I'm back from the mountain observatory at 41.7° north. They need a complete robotic telescope: an 800 mm Ritchey-Chrétien reflector on an equatorial mount, with the pier under it, run by software with nobody on site. Half their nights are long exposures, half are satellites. We see ten sales a year, each staying at its site.

The optics are on order. The primary is 810 mm across and 120 thick with a 200 hole, 136 kg, radius 4.3 m. The secondary is 310 x 40, 7.2 kg, radius 2.44 m. Their vertices lie 1,407 mm apart. The camera weighs 20 kg and bolts on with six M6 on a 190 mm circle. It needs the focus at least 200 mm behind that face, a 100 mm image circle and ±40 mm of focus adjustment.

What they ask:
- The mount is rated for 500 kg, since another tube may follow.
- A target is followed from east to west without the tube changing sides.
- Slewing at 10°/s.
- Drift under 0.5 arcsec in five minutes, with no guide star.
- First natural frequency of 9 Hz or more.
- If power fails both axes hold, even with the camera off.
- 24 V supply, 870 W rated.
- -20 to 40 °C in an open dome, with dew and dust.

In the dome, everything that swings stays inside a sphere of 2.3 m radius, centred 2.0 m above the floor. The pad is 0.9 m across, goes where we want it and carries 2.2 t. The crane lifts 600 kg. Expect the anchors to be up to 1.5° off north.

Build cost should stay under €90,000 without mirrors.

We'd make it as usual: our own machining, welding and assembly, with suppliers nearby for castings, forgings, extrusions, profile cutting, sheet work, printing, moulding, grinding, coating, circuit boards and catalogue parts.

**Design reasoning**

**Getting the column out of the tube's way**

The mirrors fix the tube: about a metre wide, two metres long, and I expect 360 kg without the camera. An equatorial fork would need no ballast. But its arms would stand over a metre apart and reach past the camera, some 0.7 m behind the pivot, and they would fit only this tube. The customer may mount another, so I choose the German layout: tube on one end of the declination axis, ballast on the other. The optical axis lies 968 mm from the polar axis.

On a straight column under the crossing of the axes this layout fails the east-to-west demand. Six hours past the meridian, aimed near the pole, the tube hangs right below the polar axis, with the side of its 952 mm drum 968 - 476 = 492 mm from it. A 406 mm column would stand in its way. So I bend the pier. It rises 408 mm, leans 38.5° south for 860 mm, then turns up along the polar axis. The axes cross 2,016 mm above the floor and 514 mm north of the foot's centre, with open air beneath.

The price is overhang. With a 500 kg tube, about 1.5 t hangs 1.05 m north of the knee: 15 kN m, or 6 MPa in 16 inch pipe with a 22.23 wall. Strength is no issue; stiffness sets the pipe. A 10 inch pipe of the same wall has 3.6 times less bending stiffness, which would nearly halve the frequency. I estimate just over 10 Hz for the large one.

The latitude is sawn into the mitres, which saves the cost of an adjustable wedge. The foot turns ±2° on arc slots about a pivot and stands on twelve levelling screws. Pipe and flanges are S235, welded, with the top face skimmed afterwards.

**Two axes without teeth**

A drift of 0.5 arcsec is 0.6 µm at a wheel of 240 mm radius. I don't trust worm teeth to that, least of all after nights of satellite slewing. Both axes therefore get frameless torque motors on the shaft and an absolute optical ring beside them.

About the polar axis the tube contributes 340 kg m², ballast and weights about 270, and the tube's own length perhaps 200. The polar motor's 150 N m gives 0.19 rad/s², so 10°/s takes about a second. Its stator is 480 x 30. The declination motor is 330 x 45 for 100 N m. At 15 A each, plus 6 A for boards, brakes, camera and fans, the draw is 36 A x 24 V = 864 W. Peak torque takes 51 A, so it is allowed on one axis at a time.

Nothing locks itself, so each axis has a spring-applied 260 N m brake. Removing a 20 kg camera at the focus unbalances the polar axis by 20 x 9.81 x 1.17 x cos 41.7° = 171 N m, and declination by 129. A 200 N m brake would have 17% to spare on the polar axis, too little with someone under the tube; I want 1.5 x 171 = 257 N m. At a mean radius of 110 mm and a friction of 0.35, 260 N m takes 3.4 kN of spring. That is 0.16 MPa on the lining, and 0.7 T from a magnet with poles over half its ring, so 290 x 42 mm is room enough. The coil takes 60 W to lift the brake; the axis board then drops it to 17 V, which holds it with 30 W. Ballast without a tube is another matter: 2.6 kN m. For loading, a screwed steel pin with a 20 mm nose locks each axis. On the polar axis, at 225 mm radius, it takes 11.6 kN, or 37 MPa in shear.

Both spindles share one layout: taper roller bearings back to back, 200 mm bore at the load and 160 behind, their middles 184 mm apart. A 500 kg tube puts 4.9 kN x 835 / 184 = 22 kN on the rear declination bearing and 27 on the front one, small for these sizes. I choose them for stiffness and for the hollow shaft, which takes the cables.

The housings are 6061, machined from plate and tube; ten a year don't pay for casting patterns. The bearing cups sit in steel sleeves and carriers, so they keep their grip in any weather. The aluminium between them still changes the preload, set at 0.09 mm at 20 °C; cold takes most of it away. Seals are gaps and labyrinths, because rubbing would disturb slow tracking.

The harness twists freely inside the shafts, 0.6 m in the polar bore and 0.5 m in the other, with cable rated at 360° per metre. That covers ±180° and ±170°. A swinging dog lets the polar stop pin pass its whole turn.

**Ballast near the axis**

The tube's moment is about 350 kg m. Weights at 1.3 m would do it with 270 kg, but with 455 kg m² of inertia. The floor allows more mass, so I keep the ballast close: 25 laser-cut steel plates of 13 kg between two thick ones, and two 34 kg discs on a 101.6 mm stainless shaft. In all that is about 530 kg. The plates go up by hand, and their window sets the balance without machining a block. The discs slide 290 mm in total, which covers the camera's 20 kg. The tube sits in a 60° dovetail, and two screws push it along to balance declination.

**Holding the glass**

The 136 kg primary lies on eighteen acetal pads, 74 N each, carried by six triangles, three rockers and nine necked flexures. Three hollow M20 x 1.5 jacks tilt it. Sideways it bears on a narrow PTFE crown in the plane of its centre of mass, with 0.2 mm of play so that heat doesn't pinch it.

A closed tube would hold warm air, so only the mirror end has a drum, with three fans. Ahead of it stand eight carbon struts. Aluminium ones, 1,153 mm long, would grow 0.027 mm per degree. The secondary multiplies that by 7.5, which blurs the image by about 0.03 mm. The aluminium drum still moves, so the focuser must follow temperature.

The focuser is a hardened quill in two preloaded ball guides, pushed by a stepper and lead screw. It moves 13 kg, 128 N at the zenith, against 200 N rated. Its ±6 mm shifts the focus ±45. The secondary hangs on three silicone pads, with three keepers in case they let go.

**Going up on the mountain**

Foundation plate, pier, head, ballast and tube are lifted separately, and the wiring parts at keyed plugs between pier, head and tube. The ballast goes up in pieces, so the pier is the heaviest lift, about 525 kg. The order is: anchor, turn to north, bolt on the head, screw both lock pins home, stack the ballast, bring the tube into the dovetail. Then set the weights for the camera, park the pins and trim the balance. A hatch in the pier, a drawer in the declination housing and a window in the ballast neck reach the boards and encoders.

**Against the brief**

- Optics and camera: met, with stray light still to be worked out. The vertices are 1,407 mm apart, the focus lies 221 mm behind the camera face (200 asked), and focus moves ±45 mm (±40 asked). Six M6 on a 190 mm circle take the camera. At the primary baffle's end a fully lit 100 mm circle needs 182 mm for the beam and 51 for the field, 233 in all, and the baffle has 222. So the image is fully lit to about 79 mm and loses some 2% at the edge of the 100, which the camera's flat-field frames even out. A baffle 120 mm shorter would light it all, but its mouth, 1,130 mm from the focus, would open the view to 222 x 1,840 / 1,130 = 361 mm at the secondary's baffle. That is 356 across, so open sky would reach even the middle of the image. The long baffle stays. From the image's edge a sliver of sky shows past it already, and how much light that adds has to be worked out.
- 500 kg: bearings and shafts carry it; the complete load path is to be proof-loaded. Balancing it takes about three more discs, and the weight shaft has room for them.
- East to west: to be tested over the whole sky. Below the horizon the top ring can meet the pier, so the controller keeps the tube above it.
- 10°/s: met on torque, in about a second on the polar axis and 0.175 / (100 / 200) = 0.35 s on the other.
- Drift: missed whenever the primary shifts in its seat, otherwise to be tested. One read head sees ring eccentricity, 2.8 arcsec per µm, so the controller corrects each axis by a map taken from stars all over the sky on the first nights. The primary can also settle 0.2 mm in its play, about 20 arcsec, when its resting side changes, and by more in the cold. The PTFE crown must therefore give way to a springy centring without play, whose stiffness and pressure on the glass have to be worked out from -20 to 40 °C.
- 9 Hz: to be tested; estimated just over 10.
- Power failure: both axes hold on paper, 171 and 129 N m against 260, which is 1.5 and 2 times the load.
- Supply: not shown yet. 864 W at rated torque with both brakes held open leaves 6 W of the 870 for the motion controller, whose draw has to be added to the sum. Lifting the brakes takes 60 W more for half a second, before the axes move. A two-second peak on one axis draws 72 A in all, which the control box's 80 A supply can give.
- -20 to 40 °C, dew and dust: to be tested, above all bearing preload in the cold. From 20 to -20 °C the polar housing's 177 mm of aluminium shrinks 177 x 40 x 0.000012 = 0.085 mm more than the steel shaft, nearly all of the 0.09 set. A new setting or a steel spacer has to be worked out before release.
- Nobody on site: missed so far. Software can run the axes, focus and fans, but the two cloth dust covers come off by hand and the primary has none. A motor-driven cover must be added.
- Dome: met. The top ring sweeps 2.07 m about the crossing, 2.08 from the dome's centre, of 2.3 allowed, with the pad centred 514 mm south of it. The foot is 780 mm across.
- Mass: met with this tube. The budget is 1,670 kg, but the separate lifts add up to nearer 1,900 of the pad's 2,200. A 500 kg tube and its extra discs make it about 2,140, too close for an estimate, so the parts have to be weighed first. Crane met at 525 of 600 kg.
- North: met, ±2° against 1.5.
- €90,000: not costed; a priced parts list is due before I release the drawings. Stock pipe, plate ballast, shared spindle parts, fixed latitude and no casting patterns serve it.

The model that follows still has the loose mirror seat and lacks the motor-driven cover. I won't release it for building until both are put right.

design.py (build123d, millimetres) builds the pieces and their assembly, and ends with product, the parts list, where each made piece names the folder of its shop programs. Its other words: bodies: what moves as one, the first standing still; joins: how the copies of a body hold; joints: a tree, each at 0 in the pose drawn; stops: copies that meet at the end of a range; couples: gears, screws, belts and cables; followers: pushed along until they touch; cables: drawn only; order: each copy with the way it comes from, and how far; show: about six seconds of the product at work; stands: false if it is held, hung or bolted down; mounted: what a wall, door or bench holds; tube: a soft hose that may be pinched shut; pushed: stays until it is moved on; yearly: how many are made in a year; spec: the ratings, loads, sizes and flows of such a product; drives: what moves each axis; tools: tool points with their payload; unit: two parts of one bought reducer or screw; tolerances: datums, sizes and fits that matter, by piece. Part 1 of 5:

FILE: design.py
"""Direct-drive German equatorial mount on a knee pier, with an 800 mm Ritchey-Chretien telescope."""

import math
from dataclasses import dataclass
from functools import cache
from itertools import pairwise

from build123d import *


# ---- Axes
LATITUDE = 41.7
HOUR_POSE, DEC_POSE = -1, 1
HOME = 90  # counterweight down
POLAR_SWING, DEC_SWING, FOCUS_TRAVEL = 180, 170, 6
KNEE_TO_CROSSING = 1405
POLAR_FACE, DEC_FACE = -310, 160  # each spindle's zero, from the crossing of the axes
OPTICAL_OFFSET = 968

# ---- Pier
FOUNDATION_D, FOUNDATION_T, FOUNDATION_HOLE = 780, 31.75, 200
ANCHOR_R, ANCHOR_HOLE = 367, 22  # for M20 anchors
FOOT_D, FOOT_T, FOOT_HOLE, FOOT_TOP = 690, 38.1, 360, 110
FOOT_SCREW_R, FOOT_SLOT, AZIMUTH_SWING, FOOT_WASHER = 318, 24, 2, (50, 21, 6)  # arc slots under DIN 6340 washers let the pier turn to north
BRIDGE, PIVOT, PIVOT_PLAY = 70, (25, 100), 0.5  # both plates have a bridge for the pivot
FLAME_EDGE = 1.5  # chamfer on the flame-cut plates, wider than the torch strays
PIPE_D, PIPE_WALL = 406.4, 22.23  # 16 inch pipe
STUB_TOP, LEAN, MIDDLE_LEG = 408, 38.5, 860
KINK_MITRE, KNEE_MITRE = LEAN / 2, (90 + LEAN - LATITUDE) / 2
GUSSET_T, GUSSET_HIGH, GUSSET_LONG, GUSSET_LAND, GUSSETS = 9.53, 127, 107, 10, 6
TOP_FLANGE_D, TOP_FLANGE_T, TOP_FLANGE_HOLE = 496, 31.75, 300  # sunk in the polar base
AZIMUTH_TURN, AZIMUTH_R, AZIMUTH_WIDE, AZIMUTH_HIGH = -93, 380, 250, 74
AZIMUTH_NOTCH, AZIMUTH_NOTCH_HIGH, AZIMUTH_PIN_R, AZIMUTH_PIN = 190, 30, 350, (20, 60)
PUSH_LONG = 130
SOCKETS_TURN, SOCKETS_Z, SOCKET_BOX, SOCKET_PITCH = 120, 232, (160, 110, 60), (45, 25)
PANEL_T, WAY_D, SOCKET_THREAD = 4.76, 24, 15
HAND_HOLE, HATCH_LONG, HATCH_ANGLE, HATCH_T, HATCH_CORNER = 150, 190, 54, 3.04, 8
LEG_END = 240  # the upper leg's end is short enough for the mill, and its weld is ground flush
BULKHEAD_Z, BULKHEAD_WIDE, BULKHEAD_T = 20, 110, 7.94  # the head's leads plug in here, behind the hatch
M23, M12 = (20, 28, 23, 22, 75), (16, 20, 12, 13, 55)  # panel thread, outside, coupling thread, height of the socket, length of the plug
COUPLING = 8
GROMMET_LONG, GROMMET_GRIP, LANE = 12, 0.4, 5.5  # the harness is gripped at each end of each free length
MOTOR_CABLE, TUBE_CABLE, SIGNAL_CABLE = 9.5, 7, 6  # each grommet is pierced for the two that pass it

# ---- Spindle, the same in both axes: z runs along the axis toward the load
FLANGE_D, FLANGE_BACK, FLANGE_FRONT, PILOT_D, PILOT_H = 280, 3, 25, 180, 4
FRONT_BEARING, FRONT_CUP = (200, 280, 51, 39), -53  # ISO 355, 32940: bore, outside, width, cup's width
REAR_BEARING, REAR_CUP = (160, 220, 38, 30), -192  # ISO 355, 32932
FRONT_CONE, REAR_CONE = FRONT_CUP + FRONT_BEARING[2], REAR_CUP - REAR_BEARING[2]
ROLLER_LEAN = 14
# Both cups sit in steel, so they keep their grip, and only the barrel's length moves the setting: the nut gives 0.09 of preload at 20 C, which is 0.02 at -20 and 0.12 at 40.
SLEEVE_D, SLEEVE_FRONT, SLEEVE_PILOT, SLEEVE_FLANGE_D, SLEEVE_FLANGE_T, SLEEVE_FACE, SLEEVE_BACK = 298, -13, 10, 328, 12, -47, -65
CUP_SHOULDER_D, CONE_SHOULDER_D, FRONT_CAGE_ROOM, REAR_CAGE_ROOM, PLATE_BACK = 262, 224, 8, 7, -62
LABYRINTH, SLINGER_T, SLINGER_H = 0.5, 3, 12  # nothing rubs: a lip keeps each bearing's grease from the brake, and two gaps in a row keep dew and dust out
HUB_SEAT_D, HUB_FRONT, HUB_SEAT_END, HUB_SHOULDER = 170, -68, -135, 10
POLAR_PULLER_R, DEC_PULLER_R = 132, 103
BRAKE_SEAT_D, BRAKE_D, BRAKE_FRONT = 166, 290, -140  # the disc floats on its key
NUT_D, NUT_T, NUT_PITCH, RELIEF = 190, 25, 3, 5  # lock nut KML 32, M160 x 3
SHIELD_D, SHIELD_BORE, SHIELD_T, SHIELD_EAR = 223, 193, 1.5, 12
SHIELD_ROOM, SHIELD_H = 214, 9  # the cage of the 32932 wants 8 free behind its cup
RING_D, RING_BORE, RING_T, RING_FRONT, TAIL_D, TAIL_END = 150, 130, 10, -266, 148, -271
SHAFT_BORES = ((164, -50), (136, -121), (122, TAIL_END))  # diameter, and where it ends
KEY, KEY_SUNK, KEY_PLACES = (16, 10, 40), 6, (-91, -160)  # DIN 6885
STACK_FRONT, WINDING, AIR_GAP, MAGNET_OVER = -80, 12, 0.8, 2
POLAR_MOTOR, DEC_MOTOR = (480, 420, 390, 30), (330, 270, 230, 45)  # stator outside and bore, rotor's bore, stack
CARRIER_D, CARRIER_BOSS_D, CARRIER_FRONT, CARRIER_FLANGE, CARRIER_BACK, CARRIER_BORE, BAY_D = 346, 280, -182, -212, -224, 206, 317.5
BRAKE_DISC = (250, CARRIER_FRONT + 6, CARRIER_FRONT + 14)
LEAD_HOLE_D, LEAD_HOLE_R, LEAD_HOLE_TURNS = 14.5, 151, (171, 189)
BRACKET_TURN, BRACKET_WIDE, BRACKET_HIGH, BRACKET_T, BRACKET_FOOT, BRACKET_TIP = 45, 40, 39, 6, (112, 142), 80
HEAD_SIZE = (17, 36, 16.5)
BOARD_TURN, BOARD_R, BOARD_T, SPACER_H, AXIS_BOARD, BOARD_EDGE, BOARD_CORNER = 255, 133, 1.6, 10, (36, 64), 4, 3
AXIS_PLUGS = {"harness": (0, 32), "encoder": (0, -32), "brake": (13.5, 14), "thermistor": (-13, 14)}
LEAD_CLIP_R, LEAD_CLIP_TURNS, ENCODER_LEAD = 128, (312, 345), 4
STOP_PIN_D, BUFFER_H = 16, 20
LOCK_THREAD, LOCK_PITCH, LOCK_NOSE, LOCK_LONG, LOCK_KEY, LOCK_NUT = 24, 3, (20, 52), 105, 12, (36, 12)  # a pin locks each axis for loading and service; it is drawn parked
LOCK_GUIDE, LOCK_TAPPED, LOCK_HOLE = 65, 41, (20.5, 17)
SLIP, WIDE_SLIP, BOND = 0.06, 0.2, 0.1  # play of a spigot that centres a bearing or a rotor, of any other, and of a bonded seat
PRESS, SEAT, CUP_GRIP, NUT_SEAT = 0.02, 0.05, 0.03, 0.01  # grip of a dowel, of the front cone, of a cup, and of the cone that the nut draws on

# ---- Polar unit, in the spindle's coordinates
POLAR_D, POLAR_WALL, POLAR_FRONT, POLAR_BACK = 552.45, 38.1, -55, -285
POLAR_RELIEF_D, POLAR_RELIEF = 500, 110
BASE_D, BASE_BACK, BASE_SEAT, BASE_SPIGOT, BASE_BOSS_D = 566, -347, -315, 5, 370
BASE_NOTCH, BASE_NOTCH_TURN = (16, 70, 50), -10
UPPER_LEG = KNEE_TO_CROSSING + POLAR_FACE + BASE_SEAT - TOP_FLANGE_T
RED_D, RED_WALL, RED_BACK, RED_FRONT, RED_EDGE = 571.5, 12.7, -40, 23, 3
POLAR_PLATE_FRONT, POLAR_WEB, POLAR_POCKET = 16, -8, (330, 472)
GUTTER_D, GUTTER_FLOOR, DRAIN_WIDE, DRAIN_D = 320, 10, 12, 5.5  # what passes the red cover runs round the collar and out at the low side
RED_COVER_T, RED_COVER_GAP = 4.76, 1.25
POLAR_HUB_POCKET, POLAR_HUB_WEB = (204, 328), 12
POLAR_PIN_R, POLAR_PIN_LONG, POLAR_PIN_SUNK = 181, 60, 31
STOP_FLOOR, STOP_LAND, PIN_TRACK_D = -36, 20, 382  # the land reaches so many degrees to each side of the dog
DOG_R, DOG_LONG, DOG_WIDE, DOG_BOSS, DOG_T, DOG_SWING, DOG_PIVOT = 228, 61, 14, 26, 15.6, 26, (12, 16)
DOG_BUFFER_D, DOG_BUFFER_AT, DOG_OVERSWING = 32, 27, 12  # with its buffer squeezed the dog lies on solid metal, 10 degrees before the pin could pass
POLAR_LOCK_R, EAR_FLARE, EAR_D = 225, 10, 52  # the ear carries the whole ballast without the tube, 2.6 kN m; on the upper side

# ---- Red block: z runs up from the polar shaft's flange
BLOCK_WIDE, BLOCK_LONG, FLAT, WING_HIGH, WING_FOOT, WING_SLOPE = 220, 224, 190, 10, 91, 30
BLOCK_HIGH = -POLAR_FACE - FLANGE_FRONT - FLAT
SLOT_WIDE, SLOT_FROM, SLOT_TO, DEC_WAY_Y, DEC_WAY_Z = 76, -100, 30, 24, -82  # cable way
BLOCK_DOWEL, BLOCK_DOWELS, DOWEL_ACCESS = (12, 40), ((68, 30), (-68, -30)), (14.5, 70)
FLAT_END = BLOCK_LONG / 2 + 1 - DEC_FACE

# ---- Declination unit, in the spindle's coordinates
DEC_D, DEC_FRONT, DEC_BACK, COVER_BACK, COVER_FRONT = 419.1, -25, -273, -288, -260
COVER_NOTCH = (64, 150)  # width and reach
DEC_BUFFER_R, DEC_BUFFER_D, DEC_POST_LONG, DEC_POST_SUNK, DEC_PIN_LONG, DEC_PIN_SUNK = 165, 30, 40, 18, 60, 25
COLLAR_D, COLLAR_H = 290, 5  # labyrinth round the shaft's flange
DEC_LOCK_TURN, DEC_LOCK_R, DEC_LOCK_Z, LOCK_BLOCK, LOCK_BLOCK_STEP = 270, 149, 50, (84, 72), (178, 26)  # the stop pin passes under the block's step; on the upper side
DRAWER_SLOT, DRAWER_FACE, DRAWER_PLAY, DRAWER_BOARD_R = (76, 34, 6.5), (108, 44), 0.4, 156  # the board comes out endwise with its plugs in, on the upper side
NECK_D, NECK_BORE, NECK_LONG, NECK_SUNK = 250, 206, 134, 3
NECK_WINDOW, NECK_COVER = (60, 84, 12), (76, 126)  # to the read head and the ring, on the north side

# ---- Ballast: z runs outward from the neck
BALLAST, BALLAST_R, BALLAST_BASE, BALLAST_T, BALLAST_PLATES, BALLAST_END = 380, 55, 50.8, 19.05, 25, 38.1
BALLAST_WINDOW, BALLAST_BAY = (194, 290, 45), (180, 20)  # the window sets the balance: the weights go 40 in for no camera and 250 out for 20 kg
TIE_AT, TIE_D, TIE_LONG = (120, 72), 16, 545  # each rod is thread-locked in its nut; the base takes up the scatter of the stack, with 23 to 48 of thread
TIE_NUT_D, TIE_NUT_H, TIE_NUT_THREAD, TIE_NUT_KEY = 24, 30, 18, 14
BALLAST_TOP = BALLAST_BASE + BALLAST_PLATES * BALLAST_T + BALLAST_END
GUIDE_HOLE_D, GUIDE_HOLE_X, SPARE_HOLES = 25, 118, ((70, 88), (48, 100), (73, 137))
BAR_D, BAR_LONG, BAR_SUNK = 101.6, 704, 8
END_STOP_D, END_STOP_T = 110, 10  # keeps a loosened weight on the shaft
WEIGHT_D, WEIGHT_T, WEIGHT_AT, WEIGHT_TURNS, KNOBS = 290, 73, 83, (118, 35), 3
KNOB_D, KNOB_H, KNOB_HUB, KNOB_THREAD, KNOB_STUD = 40, 26, (14, 13), 8, 40  # DIN 6336
KNOB_SUNK, KNOB_RECESS, KNOB_TAPPED, THRUST_PIN_D = 4, (16, 30), 48, 6.35
THRUST_PIN_LONG = (WEIGHT_D - BAR_D) / 2 - KNOB_SUNK - KNOB_STUD
THRUST_NOSE, THRUST_THROAT = (5.3, 9), (5.5, 86)  # the shoulder keeps the pin in a weight that is off the shaft

# ---- Saddle, in the declination spindle's coordinates: x runs along the tube
SADDLE_BACK, SADDLE_FLOOR, SADDLE_FRONT, SADDLE_LONG, SADDLE_WIDE, SADDLE_CORNER, SADDLE_HOLE = 155, 245, 265, 270, 340, 6, 200
SADDLE_NECK_BORE, SADDLE_WAY, OUTLET_Z = 216, (36, 110, 34), -20
RAIL_WIDE, RAIL_T, RAIL_FLOOR, RAIL_RIM, RAIL_POCKET, RAIL_SOCKET = 290, 81, 30, 40, (-235, 155), (50, 50)
DOVETAIL, DOVETAIL_H, DOVETAIL_EDGE = 60, SADDLE_FRONT - SADDLE_FLOOR, 2
UNDERCUT = DOVETAIL_H / math.tan(math.radians(DOVETAIL))
JAW_GAP, JAW_HEEL, JAW_HEEL_Z, JAW_SCREW_Z = 1, (6, 26), -58, -12  # the jaw rocks on its heel and squeezes the dovetail with about 50 kN
# As drawn the tube balances with a 20 kg camera centred 30 behind its flange. With the jaw eased, two screws push it up to 32 back (no camera needs 26) and 12 ahead (20 kg at the focus needs 10).
BALANCE_BLOCK, BALANCE_BLOCK_X, BALANCE_Y, BALANCE_Z = (25.4, 76.2, 32), (180, -250), 94, -17
TRIM_AT, TRIM_ROD, TRIM_HOLE, TRIM_STUD, TRIM_WEIGHT, TRIM_WEIGHT_AT = (-322, 33), (19.05, 248), 19.5, 20, (65, 95), 95
TRIM_STOP, TRIM_STATIONS, TRIM_STATION_Z = (24, 8.4, 2), range(-232, 153, 128), 66  # further holes for the rod, each closed by a screw
THUMB_LONG = 40

# ---- Tube: z runs along the optical axis from the declination axis, x away from the mount
DRUM_D, DRUM_T, DRUM_SEAM, DRUM_GAP, DRUM_WAY, ROLL_PLAY = 952, 3.04, -10, 0.4, 40, 0.6
REAR_BACK, REAR_FRONT, RIM_H, RIM_WIDE, REAR_HOLE = -410, -382, 18, 18, 160
GRIP_EDGE = 0.5  # chamfer on the rear plate and the top ring, where a hand swings the tube
RIM_D = DRUM_D - 2 * DRUM_T - ROLL_PLAY
VENT_R, VENT_D, VENT_PITCH, CAMERA_SOCKETS = 335, 12.5, 18, ((-420, -60), (-420, 60))
CAMERA_FLANGE_D, CAMERA_FLANGE_T = 240, 24
POST = (19.05, 19.05, 64)  # holds the drum on the rear plate
FRAME, FRAME_CORNER, FRAME_BACK, FRAME_FRONT, FRAME_BORE, FRAME_SEAT = 1040, 100, 213, 277, 930, 25
FRAME_POCKETS, FRAME_FLOOR, FRAME_WAY_Z = ((392, 392, 110), (470, 290, 70), (290, 470, 70)), 14, 253
SIDE_WEIGHT = (101.6, 48)  # lies in a pocket of the frame, against the trim weight and the electronics
LUG, LUG_SHOULDER, LUG_HOLE = (200, 80, 30), 30, 32
FAN_TURNS, FAN_Z, FAN, FAN_T, FAN_PITCH, FAN_DUCT = (225, 345, 105), -118, 80, 25, 71.5, 76
FAN_BOX, FAN_BOX_HIGH, FAN_FOOT, FAN_GUARD, SHELL = 92, 85, (124, 112), 12, 3
CLIP_Z, CLIP_TURNS, CLIP_CABLE, CLIP_REACH, FAN_WAY = -190, range(8, 113, 26), 8, 12, (24, 11)
CLIP_BAND, STICK_ON, STICK_ON_AXIS, STICK_ON_BORE, TIE_BAND = 1.3, (19, 9), 5.5, 7, (3.6, 1.2)
TUBE_LANES = {"supply": (-4, -4, 7), "camera": (5, -4, 5), "fans": (-4, 5, 5), "sensor": (5, 5, 3)}  # x, y and diameter in the frame's grommet
DRUM_ROUTES = {"supply": ((205, 110, 67), (240, 195, 75)), "data": ((175, -130, 180), (173, -250, 180)), "camera": ((252, 140, -117), (215, 10, -127), (194, -200, -152)),
               "fans": ((251, 40, -150),), "sensor": ((273, 100, 180), (273, -130, 180))}  # turn, z and lean of the clips inside the drum
FOCUSER_CABLE = 5
CASE, CASE_Z, CASE_R, TUBE_BOARD, TUBE_BOARD_X, BOSS_H = (360, 110, 78), 265, 8, (100, 64), 85, 8
TUBE_PLUGS = {"supply": (-28, -26), "fans": (-44, -12), "camera": (-44, 1), "sensor": (-44, 14), "focuser": (-15, 26)}
PLUG_H = 8
PLUG_TOP = SHELL + BOSS_H + BOARD_T + PLUG_H
SOCKET_END = REAR_BACK + SOCKET_THREAD

# ---- Primary mirror and its cell
MIRROR_D, MIRROR_T, MIRROR_HOLE, MIRROR_CURVE, MIRROR_LAND = 810, 120, 200, 4300, 260
PAD_INNER, PAD_OUTER, PAD_SPREAD, PAD_D, PAD_H, PAD_PIN = 190, 335, 15, 30, 8, 8
CELL_T, CELL_EDGE, FLEXURE_D, FLEXURE_H, FLEXURE_WAIST, FLEXURE_NECK = 15.88, 16, 16, 44, 6, 10
FLEXURE_THREAD = 11
ROCKER_BAR, ROCKER_LONG, ROCKER_SEAT = 38.1, 310, 18  # square bar, with its three flexures sunk in it
ROCKER_SUNK = (ROCKER_BAR - CELL_T) / 2
JACK_D, JACK_PITCH, JACK_LONG, JACK_KEY, JACK_SOCKET, JACK_NUT = 20, 1.5, 34, 12, 16, (30, 10)  # three hollow screws tilt the mirror
SWIVEL_D, SWIVEL_T, SWIVEL_PLAY = 9, 3, 0.05  # each jack turns on a bush under its flexure
CELL_PIN, CELL_PIN_HOLE, ROCKER_PIN_Y, TRIANGLE_PIN_R = (8, 80), 8.5, 60, 40  # pins in loose holes clock the rockers and the triangles, and let them tilt
CELL_FOOT = REAR_FRONT - 9
CORE_FLANGE_D, CORE_FLANGE_T, CORE_D, CORE_SEAT_D, CORE_BORE = 260, 15, 196, 188, 164
MIRROR_CENTRE, LINER_H, LINER_LAND, LINER_PLAY, LINER_GRIP = 56, 20, 6, 0.2, 0.08  # the glass bears sideways only in the plane of its centre of mass, and is not pinched at 40 C
GASKET_T, GASKET_GAP = 2, 1.5  # the retainer stands clear for a whole turn of the jacks
BAFFLE_D, BAFFLE_END, BAFFLE_FOOT = 228, 595, (244, 12, 32)
CLOTH, CORD, COVER_EASE, BAFFLE_COVER_H, SECONDARY_COVER_H, CORD_TAIL = 1.5, 4, 2, 110, 88, 120
TRIANGLE_R = (PAD_INNER + 2 * PAD_OUTER * math.cos(math.radians(PAD_SPREAD))) / 3  # the centroid of three pads
ROCKER_R, ROCKER_HALF = TRIANGLE_R * math.cos(math.radians(30)), TRIANGLE_R / 2
ROCKER_Z = CELL_FOOT + SWIVEL_T + FLEXURE_H
TRIANGLE_Z = ROCKER_Z + CELL_T + FLEXURE_H
MIRROR_BACK = TRIANGLE_Z + CELL_T + PAD_H
LAND_H = MIRROR_T - 20
LINER_BACK = MIRROR_BACK + MIRROR_CENTRE - LINER_H / 2
CORE_TOP = MIRROR_BACK + LAND_H + GASKET_GAP + GASKET_T
SPACER_LONG = CORE_TOP - LINER_BACK - LINER_H - 0.3
BAFFLE_BACK = CORE_TOP + BAFFLE_FOOT[1]

# ---- Truss and top end: z runs from the top ring's back
TOP_RING_Z, TOP_RING_D, TOP_RING_BORE, TOP_RING_T, TOP_RING_WALL, NODE_ANGLE = 1375, 1034, 934, 60, 5, 9
RING_HOLES, RING_HOLE_PITCH, BIG_HOLE, SMALL_HOLE = 16, 4.2, (22, 497), (11, 480)
NODE_RECESS, NODE_RECESS_Z, NODE_HOLE_TURN, NODE_HOLE_Z = (10, 14, 40), (8, 44), 5.3, (18, 42)  # depth, floor and end diameter of the recess at each vane
STRUT_D, STRUT_BORE, STRUT_X, STRUT_FOOT_Y, STRUT_TOP_Y, PLUG_COLLAR, PLUG_LONG = 38, 34, 488, 398, 46, 26, 76
TENON, TENON_EDGE, TENON_PLAY = (30, 16, 3), 0.8, 0.1  # places and clocks each end of a strut, in the bonding jig too
STRUT_LEAN = math.degrees(math.atan2(STRUT_FOOT_Y - STRUT_TOP_Y, TOP_RING_Z - FRAME_FRONT))
STRUT_SPAN = math.hypot(STRUT_FOOT_Y - STRUT_TOP_Y, TOP_RING_Z - FRAME_FRONT)
VANE_T, VANE_ROOT, VANE_CHORD, VANE_LOW, VANE_TIP, VANE_BRACE = 9.53, 20, 18, 10, (6, 44), (140, 240)
HOUSING_D, HOUSING_BACK, HOUSING_FLOOR, HOUSING_FRONT = 356, -190, -35, -23
HOUSING_PLATE_D = HOUSING_D - 2 * DRUM_T - ROLL_PLAY
HUB_D, HUB_TOP, STAND_SUNK, STAND_FLANGE, STAND_BORE, STAND_TOP = 112, 159, 4, (152, 10), 92, 215
CAP_D, CAP_H, MOTOR_PLATE_T = 156, 68, 7.94
MOTOR_PLATE_D = CAP_D - 2 * SHELL - 0.6
QUILL_D, QUILL_BORE, QUILL_FLANGE, QUILL_CAP, BUSH = 50, 25, (100, 12), (84, 10), (70, 50)  # the hardened quill rolls without play in two preloaded ball guides
GUIDE_PIN, GUIDE_PIN_R, GUIDE_PLAY = (8, 60), 33, 0.04
HOLDER_D, HOLDER_T, PUCK, PUCK_R = 230, 12.7, (40, 18), 90
PUCK_THREAD, PUCK_GAP, PUSH_APART, KEY_WAY_D = 13, 2, 12, 32  # push and pull screws tilt the secondary, from the front
BOND_T = 2  # at -20 C the holder shears the silicone by 4%, with 20 N
KEEPER_R, KEEPER_D, KEEPER_HEAD, KEEPER_REACH, HOLDER_ARM = 162, 12, (22, 4), 37, 18  # three heads stand 1.7 in front of the glass
SECONDARY_D, SECONDARY_T, SECONDARY_CURVE = 310, 40, 2440
STEPPER, STEPPER_LONG, STEPPER_HOLES, STEPPER_BOSS, LEAD, LEAD_SCREW = 42.3, 52, 31, 22, 2, (8, 100)  # NEMA 17
VANE_TOP = HUB_TOP - STAND_SUNK
VANE_BAR, VANE_END = HUB_D / 2 + 0.3 + VANE_ROOT, TOP_RING_BORE / 2 - 25
VANE_SLOPE = math.atan2(VANE_TOP - 5 - VANE_TIP[1], VANE_END - VANE_BAR)
QUILL_BACK, QUILL_TOP = HOUSING_FLOOR - FOCUS_TRAVEL - QUILL_FLANGE[1], HUB_TOP + FOCUS_TRAVEL
PUCK_TOP = QUILL_BACK - HOLDER_T - PUCK_GAP
SECONDARY_BACK = PUCK_TOP - PUCK[1] - BOND_T
KEEPER_LONG = QUILL_BACK - HOLDER_T - SECONDARY_BACK + KEEPER_REACH

# ---- Screws: coarse pitch, tap drill, clearance hole, counterbore
METRIC = {3: (0.5, 2.5, 3.4, 6.5), 4: (0.7, 3.3, 4.5, 8.5), 5: (0.8, 4.2, 5.5, 9.5), 6: (1, 5, 6.6, 11), 8: (1.25, 6.8, 9, 14.5),
          10: (1.5, 8.5, 11, 17.5), 12: (1.75, 10.2, 13.5, 19.5), 16: (2, 14, 17.5, 26), 20: (2.5, 17.5, 22, 33)}
BUTTON_HEAD = {3: (5.7, 1.65), 4: (7.6, 2.2), 5: (9.5, 2.75), 8: (14, 4.4), 12: (21, 6.6)}
UP = (Align.CENTER, Align.CENTER, Align.MIN)
FLIP = Rot(180, 0, 0)


def half_section(*corners):
    """The sketch of a turned piece from its corners (diameter, z); a third figure chamfers that corner."""
    points = []
    for before, (d, z, *cut), after in zip(corners[-1:] + corners[:-1], corners, corners[1:] + corners[:1]):
        here = Vector(d / 2, z)
        points += [here + (Vector(other[0] / 2, other[1]) - here).normalized() * cut[0] for other in (before, after)] if cut else [here]
    with BuildSketch(Plane.XZ) as sketch:
        Polygon(*[(p.X, p.Y) for p in points], align=None)
    return sketch.sketch


def annulus(d, bore=0, z=0):
    with BuildSketch(Plane.XY.offset(z)) as sketch:
        Circle(d / 2)
        if bore:
            Circle(bore / 2, mode=Mode.SUBTRACT)
    return sketch.sketch


@cache
def hole_shape(*corners):
    with BuildPart() as hole:
        revolve(half_section((0, 1), (corners[0][0], 1), *corners, *([(0, corners[-1][1])] if corners[-1][0] else [])), Axis.Z)
    return hole.part


def bore(places, *corners):
    """Cuts a hole of that section at each place; z points out of the hole."""
    shape = hole_shape(*corners)
    add([place * shape for place in places], mode=Mode.SUBTRACT)


def drill(places, d, depth):
    bore(places, (d, -depth))


def ream_blind(places, d, depth):
    bore(places, (d, -depth - 1), (0, -depth - 1 - 0.3 * d))


def tap_blind(places, d, depth):
    pitch, core = METRIC[d][:2]
    end = depth + math.ceil(2 * pitch)
    bore(places, (d, -depth), (core, -depth), (core, -end), (0, -end - 0.3 * core))


def turns(count, first=0):
    return [first + 360 * k / count for k in range(count)]


def axial(r, angles, z, back=False):
    """Places on a circle that face along +z, or back."""
    return [Rot(0, 0, a) * Pos(r, 0, z) * (FLIP if back else Location()) for a in angles]


def radial(r, angles, z, inward=False):
    """Places on a cylinder that face outward, or inward; their x runs along the axis."""
    return [Rot(0, 0, a) * Pos(r, 0, z) * Rot(0, -90 if inward else 90, 0) for a in angles]


def corners(x, y, z, back=False):
    return [Pos(i * x, j * y, z) * (FLIP if back else Location()) for i, j in ((1, 1), (-1, 1), (-1, -1), (1, -1))]


def deeper(places, depth):
    return [place * Pos(0, 0, -depth) for place in places]


def within(frames, places):
    return [frame * place for frame in frames for place in places]


def point(frame, *at):
    return [round(v, 3) for v in (frame * Pos(*at)).position] if at else point(frame, 0, 0, 0)


def way(frame, *toward):
    return [round(v, 6) + 0 for v in (frame * Pos(*(toward or (0, 0, 1)))).position - frame.position]


def each(name, count, batch=0):
    return [f"{name}-{batch * count + k + 1}" for k in range(count)]


def hub_back(motor):
    return STACK_FRONT - motor[3] - MAGNET_OVER


@dataclass
class Screws:
    """A set of screws. Their places lie on the face that they enter; grip is the way from there to the thread, sink the counterbore's depth."""

    name: str
    standard: str
    d: float
    length: float
    places: list
    grip: float
    sink: float = 0

    def clearance(self, at=Location(), depth=None):
        hole, wide = METRIC[self.d][2:] if self.d in METRIC else (round(self.d + 0.5, 1), 0)
        head = [(wide, -self.sink), (hole, -self.sink)] if self.sink else []
        if self.standard == "ISO10642":
            head = [(2.24 * self.d + 0.2, 0), (hole, hole / 2 - 1.12 * self.d - 0.1)]
        bore(within([at], self.places), *head, (hole, -(depth or self.grip) - 0.5 * (self.standard == "ISO10642")))

    def threads(self, at=Location(), through=None):
        mouths, reach = deeper(within([at], self.places), self.grip), self.length + self.sink - self.grip
        if self.standard == "TAPPING":
            drill(mouths, round(0.78 * self.d, 1), math.ceil(reach + 1))
        elif through:
            drill(mouths, self.d, through)
        else:
            tap_blind(mouths, self.d, math.ceil(reach + 1.5 * METRIC[self.d][0]))

    def seats(self, *frames):
        return [place * make_screw(self.standard, self.d, self.length) for place in deeper(within(frames, self.places), self.sink)]

    def steps(self, frame, batch=0, only=None, aside=None):
        """The steps that drive one batch of this set; screws that point the same way go in together. aside: the move, at its place, that brings a screw there."""
        ways, travel = {}, self.length + self.sink + 5
        if aside:
            return [{"put": [name], "path": [way(frame * place, 0, 0, travel), way(frame * place, *aside)]} for name, place in zip(self.names(batch), self.places)]
        for k, place in enumerate(self.places):
            if only is None or k in only:
                ways.setdefault(tuple(way(frame * place)), []).append(f"{self.name}-{batch * len(self.places) + k + 1}")
        return [{"put": names, "from": list(out), "travel": travel} for out, names in ways.items()]

    def names(self, batch=0):
        return each(self.name, len(self.places), batch)


# ---- Frames
KINK = Pos(0, 0, STUB_TOP) * Rot(0, -LEAN, 0)
KNEE = KINK * Pos(0, 0, MIDDLE_LEG) * Rot(0, 2 * KNEE_MITRE, 0)
POLAR = KNEE * Pos(0, 0, KNEE_TO_CROSSING + POLAR_FACE)
POLAR_ROTOR = POLAR * Rot(0, 0, HOUR_POSE)
BLOCK = POLAR_ROTOR * Pos(0, 0, FLANGE_FRONT)
DEC_ON_BLOCK = Plane((0, DEC_FACE, BLOCK_HIGH + FLAT), x_dir=(0, 0, 1), z_dir=(0, 1, 0)).location
DEC = BLOCK * DEC_ON_BLOCK
DEC_ROTOR = DEC * Rot(0, 0, DEC_POSE)
BALLAST_ON_DEC = Pos(0, 0, COVER_BACK - NECK_LONG) * FLIP
STACK = DEC * BALLAST_ON_DEC
RAIL = DEC_ROTOR * Pos(0, 0, SADDLE_FLOOR)
TUBE_ON_RAIL = Plane((0, 0, OPTICAL_OFFSET - DEC_FACE - SADDLE_FLOOR), x_dir=(0, 0, 1), z_dir=(1, 0, 0)).location
TUBE = RAIL * TUBE_ON_RAIL
TOP = TUBE * Pos(0, 0, TOP_RING_Z)
HOUSINGS, ROTORS = (POLAR, DEC), (POLAR_ROTOR, DEC_ROTOR)

# ---- Places of pieces in these frames
AZIMUTH = Rot(0, 0, AZIMUTH_TURN) * Pos(0, 0, FOOT_TOP - AZIMUTH_HIGH)
SOCKETS = radial(PIPE_D / 2, [SOCKETS_TURN], SOCKETS_Z)[0]
PANEL_HOLES = [Pos(k * SOCKET_PITCH[0], side * SOCKET_PITCH[1], PANEL_T) for k in (-1, 0, 1) for side in (-1, 1)]
PANEL = SOCKETS * Pos(0, 0, SOCKET_BOX[2])
STUB_WAYS = [SOCKETS * Pos(k * SOCKET_PITCH[0], 0) for k in (-1, 0, 1)]
STUB_GROMMETS = deeper(STUB_WAYS, PIPE_WALL)
LEG_END_AT = KNEE * Pos(0, 0, UPPER_LEG - LEG_END)
HATCH = Rot(0, 0, 90) * Pos(0, 0, (LEG_END - HATCH_LONG) / 2)
BULKHEAD = LEG_END_AT * Pos(0, 0, BULKHEAD_Z)
KEYS = radial(BRAKE_SEAT_D / 2 - KEY_SUNK, [0], KEY_PLACES[1]) + radial(HUB_SEAT_D / 2 - KEY_SUNK, [0], KEY_PLACES[0])
BRACKET = axial(0, [BRACKET_TURN], CARRIER_BACK, back=True)[0]
HEAD = BRACKET * Pos(RING_D / 2 + AIR_GAP + HEAD_SIZE[0] / 2, 0, BRACKET_HIGH)
BOARD = axial(BOARD_R, [BOARD_TURN], CARRIER_BACK - SPACER_H, back=True)[0]
DRAWER = axial(0, [BOARD_TURN], CARRIER_BACK - 1, back=True)[0]
DRAWER_BOARD = axial(DRAWER_BOARD_R, [BOARD_TURN], CARRIER_BACK - SPACER_H, back=True)[0] * Rot(0, 0, 90)
LEAD_CLIPS = axial(LEAD_CLIP_R, LEAD_CLIP_TURNS, CARRIER_BACK, back=True)
SHIELD = Pos(0, 0, CARRIER_BACK) * FLIP
POLAR_PIN = axial(POLAR_PIN_R, [-HOME], HUB_FRONT)
DEC_PIN = radial(FLANGE_D / 2, [0], (FLANGE_BACK + FLANGE_FRONT) / 2)
DOG = axial(-DOG_R, [0], STOP_FLOOR, back=True)[0]
POLAR_BUFFERS = [DOG * Rot(0, 0, side * DOG_SWING) * Pos(DOG_BUFFER_AT, side * (DOG_WIDE + DOG_BUFFER_D) / 2) for side in (-1, 1)]
DEC_BUFFER = axial(DEC_BUFFER_R, [180], 0)
POLAR_LOCK, DEC_LOCK = Pos(-POLAR_LOCK_R, 0), radial(DEC_LOCK_R, [0], DEC_LOCK_Z)[0]
LOCK_BLOCK_AT = Rot(0, 0, DEC_LOCK_TURN)
LOCKS = BLOCK * POLAR_LOCK, DEC * LOCK_BLOCK_AT * DEC_LOCK
POLAR_LOCK_HOLES = axial(-POLAR_LOCK_R, (0, HOME), POLAR_PLATE_FRONT)  # shaft level, and counterweight down
WINDOW = Rot(0, 0, -BRACKET_TURN) * Pos(0, 0, -NECK_LONG / 2)
DOWELS = [Pos(x, y, BLOCK_HIGH) for x, y in BLOCK_DOWELS]
DEC_WAYS = [Pos(side * DEC_WAY_Y, DEC_WAY_Z, BLOCK_HIGH) * Rot(0, 0, 45) for side in (-1, 1)]
PLATES = [Pos(0, 0, BALLAST_BASE + k * BALLAST_T) for k in range(BALLAST_PLATES)]
TIES = corners(*TIE_AT, BALLAST_BASE)
END_PLATE = Pos(0, 0, BALLAST_TOP - BALLAST_END)
WEIGHTS = [Pos(0, 0, BALLAST_TOP + WEIGHT_AT + k * WEIGHT_T) * Rot(0, 0, turn) for k, turn in enumerate(WEIGHT_TURNS)]
KNOB_HOLES = radial(WEIGHT_D / 2, turns(KNOBS), WEIGHT_T / 2)
TRIM = Plane((TRIM_AT[0], RAIL_WIDE / 2, TRIM_AT[1]), x_dir=(1, 0, 0), z_dir=(0, 1, 0)).location
TRIM_END = TRIM * Pos(0, 0, TRIM_ROD[1])
BALANCE_BLOCKS = [Pos(x, BALANCE_Y) * FLIP for x in BALANCE_BLOCK_X]
RAIL_SOCKETS = [Pos(side * RAIL_SOCKET[0], -RAIL_WIDE / 2, RAIL_SOCKET[1]) * Rot(90, 0, 0) for side in (1, -1)]
SIGNAL_PLUGS = within([BULKHEAD], PANEL_HOLES[2:]) + within([RAIL], RAIL_SOCKETS)
SADDLE_GROMMET = Pos(0, 0, -SADDLE_WAY[2] - GROMMET_LONG) * Rot(0, 0, -90)
OUTLET = Pos(0, -SADDLE_WIDE / 2, OUTLET_Z) * Rot(90, 0, 0)
SADDLE_GROMMETS = SADDLE_GROMMET, deeper([OUTLET], GROMMET_LONG)[0] * Rot(0, 0, -90)
THUMB = radial(TRIM_WEIGHT[0] / 2, [0], TRIM_WEIGHT[1] / 2)
JACKS = axial(ROCKER_R, turns(3, 30), CELL_FOOT)
ROCKERS = axial(ROCKER_R, turns(3, 30), ROCKER_Z)
TRIANGLES = axial(TRIANGLE_R, turns(6), TRIANGLE_Z)
ROCKER_PINS = deeper([Pos(0, ROCKER_PIN_Y, CELL_T) * FLIP, *(Pos(0, side * (ROCKER_HALF - TRIANGLE_PIN_R)) for side in (-1, 1))], ROCKER_SUNK)
ROCKER_SEATS = deeper([FLIP, *(Pos(0, side * ROCKER_HALF, CELL_T) for side in (-1, 1))], -ROCKER_SUNK)
PADS = [Pos(-TRIANGLE_R, 0, CELL_T) * p for p in (Pos(PAD_INNER, 0), *axial(PAD_OUTER, (-PAD_SPREAD, PAD_SPREAD), 0))]
SENSOR = Pos(0, -385, MIRROR_BACK) * FLIP
VENTS = [Pos(VENT_PITCH * (i + j / 2), VENT_PITCH * j * math.sqrt(3) / 2) for i in range(-2, 3) for j in range(-2, 3) if abs(i + j) < 3]
POSTS = axial(DRUM_D / 2 - DRUM_T - POST[0] / 2 - 0.11, turns(6), REAR_FRONT + RIM_H)
DRUM = Pos(0, 0, REAR_FRONT) * Rot(0, 0, DRUM_SEAM)
DRUM_LONG = FRAME_BACK + FRAME_SEAT - REAR_FRONT
FANS = radial(DRUM_D / 2, FAN_TURNS, FAN_Z)
FAN_IN_BOX = Pos(0, 0, FAN_BOX_HIGH - FAN_GUARD - FAN_T)
CLIPS = radial(DRUM_D / 2, [fan + turn for fan in FAN_TURNS[:2] for turn in CLIP_TURNS], CLIP_Z)
DRUM_CLIPS = {name: [radial(DRUM_D / 2 - DRUM_T - 0.08, [turn], z, inward=True)[0] * Rot(0, 0, lean - 90) * Pos(-9, 0) for turn, z, lean in route]
              for name, route in DRUM_ROUTES.items()}
INNER_CLIPS = [clip for route in DRUM_CLIPS.values() for clip in route]
LUG_AT = Plane((LUG[2] / 2 - FRAME / 2 + 5, 0, FRAME_FRONT), x_dir=(0, 1, 0), z_dir=(0, 0, 1)).location
SIDE_WEIGHT_AT = corners(*FRAME_POCKETS[0][:2], FRAME_BACK + FRAME_FLOOR)[1]
CASE_AT = Plane((0, -FRAME / 2, CASE_Z), x_dir=(1, 0, 0), z_dir=(0, -1, 0)).location
CASE_WAY = Pos(0, FRAME_WAY_Z - CASE_Z, SHELL)
CASE_OUTLET = Pos(-40, CASE[1] / 2, 24) * Rot(-90, 0, 0)
TUBE_BOARD_AT = Pos(TUBE_BOARD_X, 0, SHELL + BOSS_H)
STRUT_SIDES = [(Rot(0, 0, a), side) for a in turns(4) for side in (-1, 1)]
STRUTS = [turn * Pos(STRUT_X, side * STRUT_FOOT_Y, FRAME_FRONT) * Rot(0, 0, 90 - 90 * side) * Rot(STRUT_LEAN, 0, 0) for turn, side in STRUT_SIDES]
STRUT_FEET, STRUT_TOPS = ([turn * Pos(STRUT_X, side * y) for turn, side in STRUT_SIDES] for y in (STRUT_FOOT_Y, STRUT_TOP_Y))
PLUGS = [Location(), Pos(0, 0, STRUT_SPAN) * FLIP]
VANES = [Rot(0, 0, a) * Pos(0, VANE_T / 2, 0) * Rot(90, 0, 0) for a in turns(4)]
VANE_CLIPS = [Rot(0, 0, -90) * Pos(VANE_BAR, 0, VANE_TOP - 5) * Rot(0, math.degrees(VANE_SLOPE), 0) * Pos(along, 0) * Rot(0, 0, 180) for along in (330, 190, 55)]
STRUT_TIES = [STRUTS[6] * Pos(0, 0, z) for z in (130, STRUT_SPAN / 2, STRUT_SPAN - 110)]
STEPPER_AT = Pos(0, 0, STAND_TOP + MOTOR_PLATE_T) * FLIP
MOTOR_PLATE_WAY = Pos(0, -66, MOTOR_PLATE_T)
PUCKS = axial(PUCK_R, turns(3, 45), PUCK_TOP, back=True)
KEEPER_TURNS = turns(3, 105)
KEEPERS = axial(KEEPER_R, KEEPER_TURNS, QUILL_BACK - HOLDER_T, back=True)

# ---- Screws of the pier
FOOT_SCREWS = Screws("Foot screw", "ISO4762", 20, 110, axial(FOOT_SCREW_R, turns(6), FOOT_TOP + FOOT_WASHER[2]), FOOT_TOP + FOOT_WASHER[2] - FOUNDATION_T)
LEVEL_SCREWS = Screws("Levelling screw", "ISO4026", 20, 110, axial(FOOT_SCREW_R, turns(6, 20) + turns(6, 40), FOUNDATION_T + 110), FOUNDATION_T + 110 - FOOT_TOP)
AZIMUTH_SCREWS = Screws("Azimuth block screw", "ISO10642", 10, 45, radial(AZIMUTH_R, (-14, 0, 14), AZIMUTH_HIGH - FOOT_T / 2), AZIMUTH_R - FOOT_D / 2)
PUSH_SCREWS = Screws("Azimuth push screw", "ISO4017", 12, PUSH_LONG, [Pos(AZIMUTH_PIN_R - 3, 0, AZIMUTH_NOTCH_HIGH / 2) * Rot(a, 0, 0) * Pos(0, 0, AZIMUTH_PIN[0] / 2 + PUSH_LONG) for a in (90, -90)],
                     AZIMUTH_PIN[0] / 2 + PUSH_LONG - AZIMUTH_WIDE / 2)
SOCKET_BOX_SCREWS = Screws("Socket box screw", "ISO7380", 5, 12, [Pos(side * (SOCKET_BOX[0] / 2 + 9), 0, 4) for side in (-1, 1)], 4)
PANEL_SCREWS = Screws("Panel screw", "TAPPING", 3.5, 13, corners(SOCKET_BOX[0] / 2 - 7, SOCKET_BOX[1] / 2 - 7, PANEL_T), PANEL_T)
HATCH_SCREWS = Screws("Hatch screw", "ISO7380", 5, 12, [p for z in (15, HATCH_LONG - 15) for p in radial(PIPE_D / 2 + HATCH_T, (-22, 22), z)], HATCH_T)
PIER_SCREWS = Screws("Pier screw", "ISO10642", 12, 60, axial(230, turns(12, 15), BASE_SEAT - TOP_FLANGE_T, back=True), TOP_FLANGE_T)

# ---- Screws of both spindles
FLANGE_SCREWS = Screws("Flange screw with thread lock", "ISO4762", 12, 30, axial(124, turns(4, 38) + turns(4, 52), FLANGE_BACK, back=True), FLANGE_FRONT - FLANGE_BACK, 12.5)
SLEEVE_SCREWS = Screws("Bearing sleeve screw", "ISO4762", 6, 25, axial((SLEEVE_D + SLEEVE_FLANGE_D) / 4, turns(12, 15), SLEEVE_FACE - SLEEVE_FLANGE_T, back=True), SLEEVE_FLANGE_T)
POLAR_HUB_SCREWS, DEC_HUB_SCREWS = (Screws(f"{axis} rotor screw", "ISO4762", 8, length, axial((HUB_SEAT_D + FRONT_BEARING[0]) / 4, turns(6, 30), hub_back(motor), back=True), HUB_FRONT - hub_back(motor))
                                    for axis, length, motor in (("Polar", 55, POLAR_MOTOR), ("Declination", 70, DEC_MOTOR)))
BRAKE_SCREWS = Screws("Brake screw", "ISO4762", 6, 45, axial(132, turns(6), BRAKE_FRONT), BRAKE_FRONT - CARRIER_FRONT, 7)
RING_SCREWS = Screws("Encoder ring screw", "ISO4762", 3, 16, axial(70, turns(6, 30), RING_FRONT - RING_T, back=True), RING_T)
BRACKET_SCREWS = Screws("Bracket screw", "ISO4762", 6, 25, [Pos(sum(BRACKET_FOOT) / 2, side * 11, BRACKET_HIGH) for side in (-1, 1)], BRACKET_HIGH, 23)
HEAD_SCREWS = Screws("Read head screw", "ISO4762", 3, 16, [Pos(2, side * 13, HEAD_SIZE[2]) for side in (-1, 1)], HEAD_SIZE[2], 6)
BOARD_SCREWS = Screws("Axis board screw", "ISO4762", 3, 16, corners(AXIS_BOARD[0] / 2 - BOARD_EDGE, AXIS_BOARD[1] / 2 - BOARD_EDGE, BOARD_T), BOARD_T + SPACER_H)
SHIELD_SCREWS = Screws("Shield screw", "ISO7380", 3, 6, axial(118, turns(3, 60), SHIELD_T), SHIELD_T)
LEAD_CLIP_SCREW = Screws("Lead clip screw", "ISO7380", 3, 6, [Pos(CLIP_REACH, 0, 2 * CLIP_BAND)], 2 * CLIP_BAND)
CARRIER_SCREW_R = 166

# ---- Screws of the polar unit
BASE_SCREWS = Screws("Polar base screw", "ISO4762", 10, 45, axial(263, turns(12), BASE_BACK, back=True), POLAR_BACK - BASE_BACK, 34)
POLAR_PLATE_SCREWS = Screws("Polar plate screw", "ISO4762", 10, 45, axial(258, turns(12, 7.5), POLAR_PLATE_FRONT), POLAR_PLATE_FRONT - POLAR_FRONT, 42)  # clear of the drain
POLAR_CARRIER_SCREWS = Screws("Polar carrier screw", "ISO4762", 6, 25, axial(CARRIER_SCREW_R, turns(12, 15), CARRIER_FLANGE), CARRIER_FLANGE - CARRIER_BACK)
RED_SCREWS = Screws("Red ring screw", "ISO10642", 8, 25, radial(RED_D / 2, turns(12, 15), -17), RED_WALL + 0.1)
RED_COVER_SCREWS = Screws("Red cover screw", "ISO7380", 5, 12, axial(215, turns(6, 15), POLAR_PLATE_FRONT + RED_COVER_T), RED_COVER_T)

# ---- Screws of the declination unit and the ballast
BLOCK_SCREWS = Screws("Block screw", "ISO4762", 12, 70, [Pos(x, y, 0) * FLIP for x in (-68, 68) for y in (-60, 0, 60)], BLOCK_HIGH, 43)
DEC_PLATE_SCREWS = Screws("Declination plate screw", "ISO4762", 8, 30, axial(190, turns(12, 15), 0), -DEC_FRONT, 9)
DEC_CARRIER_SCREWS = Screws("Declination carrier screw", "ISO4762", 6, 25, axial(CARRIER_SCREW_R, turns(12, 15), CARRIER_BACK, back=True), CARRIER_FLANGE - CARRIER_BACK)
LOCK_SCREW = Screws("Carrier lock screw", "ISO4026", 8, 30, radial((CARRIER_D - SLIP) / 2 + 30, [90], (CARRIER_FLANGE + CARRIER_BACK) / 2), (CARRIER_D - SLIP) / 2 + 30 - DEC_D / 2)
COVER_SCREWS = Screws("End cover screw", "ISO4762", 8, 25, axial(181, turns(12), COVER_BACK, back=True), DEC_BACK - COVER_BACK, 8)
DRAWER_SCREWS = Screws("Drawer screw", "ISO7380", 4, 10, radial(DEC_D / 2 + SHELL, (-12.5, 12.5), DRAWER_SLOT[1] / 2), SHELL)
DRAWER_BOARD_SCREWS = Screws("Drawer board screw", "TAPPING", 2.9, 9.5, BOARD_SCREWS.places, BOARD_T)
LOCK_BLOCK_SCREWS = Screws("Lock block screw", "ISO4762", 12, 70, [Pos(LOCK_BLOCK_STEP[0] + 14, side * 28, LOCK_BLOCK[1]) for side in (-1, 1)], LOCK_BLOCK[1], 22)
NECK_COVER_SCREWS = Screws("Neck cover screw", "ISO7380", 4, 10, [radial((NECK_D - WIDE_SLIP) / 2 + SHELL, [0], side * (NECK_COVER[1] / 2 - 10))[0] for side in (-1, 1)], SHELL)
NECK_SCREWS = Screws("Neck screw", "ISO4762", 12, 180, axial(114, turns(8, 22.5), BALLAST_BASE), BALLAST_BASE + NECK_LONG + NECK_SUNK, 29)
BAR_SCREWS = Screws("Shaft screw", "ISO4762", 12, 50, axial(32, turns(4, 45), BALLAST_TOP - BALLAST_END, back=True), BALLAST_END - BAR_SUNK)
END_STOP_SCREW = Screws("End stop screw with thread lock", "ISO10642", 12, 35, [Pos(0, 0, END_STOP_T)], END_STOP_T)
SADDLE_SCREWS = Screws("Saddle screw", "ISO4762", 12, 70, axial(124, turns(8, 22.5), SADDLE_FLOOR), SADDLE_FLOOR - SADDLE_BACK - PILOT_H, 38)
SIDE_SCREWS = Screws("Saddle side screw", "ISO4762", 12, 45, [Pos(x, SADDLE_WIDE / 2, JAW_SCREW_Z) * Rot(-90, 0, 0) for x in (-68, 0, 68)], (SADDLE_WIDE - RAIL_WIDE) / 2, 8)

HEEL_SCREW = Screws("Jaw heel screw", "ISO4762", 8, 40, [Pos(0, SADDLE_WIDE / 2, JAW_HEEL_Z) * Rot(-90, 0, 0)], (SADDLE_WIDE - RAIL_WIDE) / 2 + JAW_HEEL[0], 8)
BALANCE_BLOCK_SCREWS = Screws("Balance block screw", "ISO4762", 12, 50, [Pos(0, side * 24, BALANCE_BLOCK[2]) for side in (-1, 1)], BALANCE_BLOCK[2])
FRONT_BALANCE_SCREW, REAR_BALANCE_SCREW = (
    Screws(f"{end} balance screw", "ISO4017", 16, length, [Pos(0, BALANCE_Y, BALANCE_Z) * Rot(0, math.copysign(90, x), 0) * Pos(0, 0, SADDLE_LONG / 2 + length)], (SADDLE_LONG - BALANCE_BLOCK[0]) / 2 + length - abs(x))
    for end, length, x in zip(("Front", "Rear"), (70, 160), BALANCE_BLOCK_X))
TRIM_STOP_SCREW = Screws("Trim stop screw with thread lock", "ISO7380", 8, 16, [Pos(0, 0, TRIM_STOP[2])], TRIM_STOP[2])
STATION_SCREWS = Screws("Trim hole screw", "ISO7380", 12, TRIM_STUD, [Pos(x, RAIL_WIDE / 2, TRIM_STATION_Z) * Rot(-90, 0, 0) for x in TRIM_STATIONS], 0)

# ---- Screws of the tube
RAIL_END_X, RAIL_END_Y = -502, (-120, -40, 40, 120)
RAIL_REAR_SCREWS = Screws("Rear plate screw", "ISO4762", 12, 45, [Pos(RAIL_END_X, y, REAR_BACK) * FLIP for y in RAIL_END_Y], REAR_FRONT - REAR_BACK, 4)
FRAME_SCREWS = Screws("Frame screw", "ISO4762", 12, 70, [Pos(RAIL_END_X, y, FRAME_FRONT) for y in RAIL_END_Y], FRAME_FRONT - FRAME_BACK, 15)
LUG_SCREWS = Screws("Lug screw", "ISO4762", 12, 55, [Pos(side * 80, 0, LUG[1] - LUG_SHOULDER) for side in (-1, 1)], LUG[1] - LUG_SHOULDER, 18)
SIDE_WEIGHT_SCREW = Screws("Side weight screw with thread lock", "ISO10642", 10, 60, [Pos(0, 0, SIDE_WEIGHT[1])], SIDE_WEIGHT[1])
CORE_SCREWS = Screws("Core screw", "ISO4762", 8, 30, axial(116, turns(6, 30), REAR_FRONT - NECK_SUNK + CORE_FLANGE_T), CORE_FLANGE_T)
CAMERA_SCREWS = Screws("Instrument flange screw", "ISO4762", 8, 30, axial(105, turns(6), REAR_BACK - CAMERA_FLANGE_T, back=True), CAMERA_FLANGE_T, 9)
CELL_SCREWS = Screws("Cell screw", "ISO4762", 6, 30, [p * FLIP for p in deeper(JACKS, JACK_LONG - JACK_SOCKET + SWIVEL_PLAY)], JACK_LONG - JACK_SOCKET + SWIVEL_PLAY + SWIVEL_T)
ROCKER_SCREWS = Screws("Rocker screw", "ISO4762", 6, 35, [p * FLIP for p in deeper(ROCKER_SEATS, ROCKER_BAR)], ROCKER_BAR - ROCKER_SUNK)
TRIANGLE_SCREW = Screws("Triangle screw", "ISO4762", 6, 25, [Pos(0, 0, CELL_T)], CELL_T)
BAFFLE_FOOT_SCREWS = Screws("Baffle foot screw", "ISO4762", 6, 25, axial((CORE_SEAT_D + CORE_BORE) / 4, turns(6), BAFFLE_FOOT[1]), BAFFLE_FOOT[1])
BAFFLE_SCREWS = Screws("Baffle screw", "ISO7380", 4, 10, radial(BAFFLE_D / 2, turns(4, 45), BAFFLE_BACK + BAFFLE_FOOT[2] / 2), DRUM_T + ROLL_PLAY / 2)
POST_SCREW = Screws("Post screw", "ISO4762", 8, 30, [Pos(0, 0, REAR_BACK - REAR_FRONT - RIM_H) * FLIP], REAR_FRONT + RIM_H - REAR_BACK, 30)
DRUM_REAR_SCREWS = Screws("Drum rear screw with thread lock", "ISO7380", 5, 12, [Pos(POST[0] / 2 + 0.11 + DRUM_T, 0, z) * Rot(0, 90, 0) for z in (34, 52)], DRUM_T + 0.11)
DRUM_FRONT_SCREWS = Screws("Drum front screw with thread lock", "ISO7380", 5, 12, radial(DRUM_D / 2 - DRUM_T - 0.03, turns(12, 15), FRAME_BACK + FRAME_SEAT / 2, inward=True), DRUM_T + ROLL_PLAY / 2 + 0.03)
DRUM_OPENINGS = [*((p, FAN_DUCT) for p in FANS), (radial(DRUM_D / 2, [180], 0)[0], DRUM_WAY),
                 *((p, METRIC[5][2]) for p in within(POSTS, DRUM_REAR_SCREWS.places) + DRUM_FRONT_SCREWS.places)]
FAN_BOX_SCREWS = Screws("Fan box screw", "ISO7380", 3, 8, [Pos(side * (FAN_FOOT[0] / 2 - 8), 0, 4) for side in (-1, 1)], 4)
FAN_SCREWS = Screws("Fan screw", "TAPPING", 3.5, 32, corners(FAN_PITCH / 2, FAN_PITCH / 2, 0, back=True), FAN_T)
CLIP_SCREW = Screws("Clip screw", "ISO7380", 3, 6, LEAD_CLIP_SCREW.places, LEAD_CLIP_SCREW.grip)
CASE_SCREWS = Screws("Box screw", "ISO7380", 5, 12, [Pos(side * 145, -20, SHELL) for side in (-1, 1)], SHELL)
LID_SCREWS = Screws("Lid screw", "TAPPING", 3.5, 13, corners(CASE[0] / 2 - CASE_R, CASE[1] / 2 - CASE_R, CASE[2] + SHELL), SHELL)
TUBE_BOARD_SCREWS = Screws("Tube board screw", "TAPPING", 2.9, 9.5, corners(TUBE_BOARD[0] / 2 - BOARD_EDGE, TUBE_BOARD[1] / 2 - BOARD_EDGE, BOARD_T), BOARD_T)
STRUT_FOOT_SCREWS = Screws("Strut foot screw", "ISO4762", 10, 45, within(STRUT_FEET, [Pos(0, 0, FRAME_BACK) * FLIP]), FRAME_FRONT - FRAME_BACK, 37)
STRUT_TOP_SCREWS = Screws("Strut top screw", "ISO4762", 10, 45, within(STRUT_TOPS, [Pos(0, 0, TOP_RING_T)]), TOP_RING_T, 33)

# ---- Screws of the top end
VANE_SCREW_R = HUB_D / 2 + VANE_ROOT / 2 + 1
VANE_TIP_SCREWS = Screws("Vane tip screw", "ISO10642", 5, 50, [p for z in (16, 34) for p in radial(TOP_RING_D / 2 - NODE_RECESS[0], turns(4), z)], (TOP_RING_D - TOP_RING_BORE) / 2 - NODE_RECESS[0] + 0.03)
VANE_BACK_SCREWS = Screws("Vane back screw", "ISO4762", 5, 20, axial(VANE_SCREW_R, turns(4), HOUSING_FLOOR, back=True), HOUSING_FRONT - HOUSING_FLOOR, 5)
VANE_FRONT_SCREWS = Screws("Vane front screw", "ISO4762", 5, 20, axial(VANE_SCREW_R, turns(4), VANE_TOP + STAND_FLANGE[1]), STAND_FLANGE[1])
HUB_SCREWS = Screws("Hub screw", "ISO4762", 5, 20, axial(46, turns(4, 45), HOUSING_FLOOR, back=True), HOUSING_FRONT - HOUSING_FLOOR, 5.5)
HOUSING_SCREWS = Screws("Housing screw", "ISO7380", 4, 10, radial(HOUSING_D / 2, turns(6, 15), (HOUSING_FLOOR + HOUSING_FRONT) / 2), DRUM_T + ROLL_PLAY / 2)
HOLDER_SCREWS = Screws("Holder screw", "ISO4762", 5, 20, axial(38, turns(4, 45), QUILL_BACK - HOLDER_T, back=True), HOLDER_T)
PUCK_SCREWS = Screws("Puck screw", "ISO4762", 5, 25, [p * FLIP for p in deeper(PUCKS, HOLDER_T + PUCK_GAP)], HOLDER_T + PUCK_GAP)
PUCK_PUSH_SCREWS = Screws("Puck push screw", "ISO4026", 5, 16, within(deeper(PUCKS, 16), [Pos(0, side * PUSH_APART) * FLIP for side in (-1, 1)]), 16 - HOLDER_T - PUCK_GAP)
KEEPER_SCREW = Screws("Keeper screw with thread lock", "ISO4762", 5, 25, [Pos(0, 0, -HOLDER_T) * FLIP], HOLDER_T)
QUILL_CAP_SCREWS = Screws("Quill cap screw", "ISO4762", 5, 20, axial(18.5, turns(3, 60), QUILL_TOP + QUILL_CAP[1]), QUILL_CAP[1])
NUT_SCREWS = Screws("Lead nut screw", "ISO4762", 3, 12, axial(8, (90, 270), QUILL_TOP + QUILL_CAP[1] + 3.5), 3.5)
STEPPER_SCREWS = Screws("Stepper screw", "ISO4762", 3, 12, corners(STEPPER_HOLES / 2, STEPPER_HOLES / 2, STAND_TOP, back=True), MOTOR_PLATE_T)
MOTOR_PLATE_SCREWS = Screws("Motor plate screw", "ISO4762", 5, 20, axial((HUB_D + STAND_BORE) / 4, turns(4, 45), STAND_TOP + MOTOR_PLATE_T), MOTOR_PLATE_T)
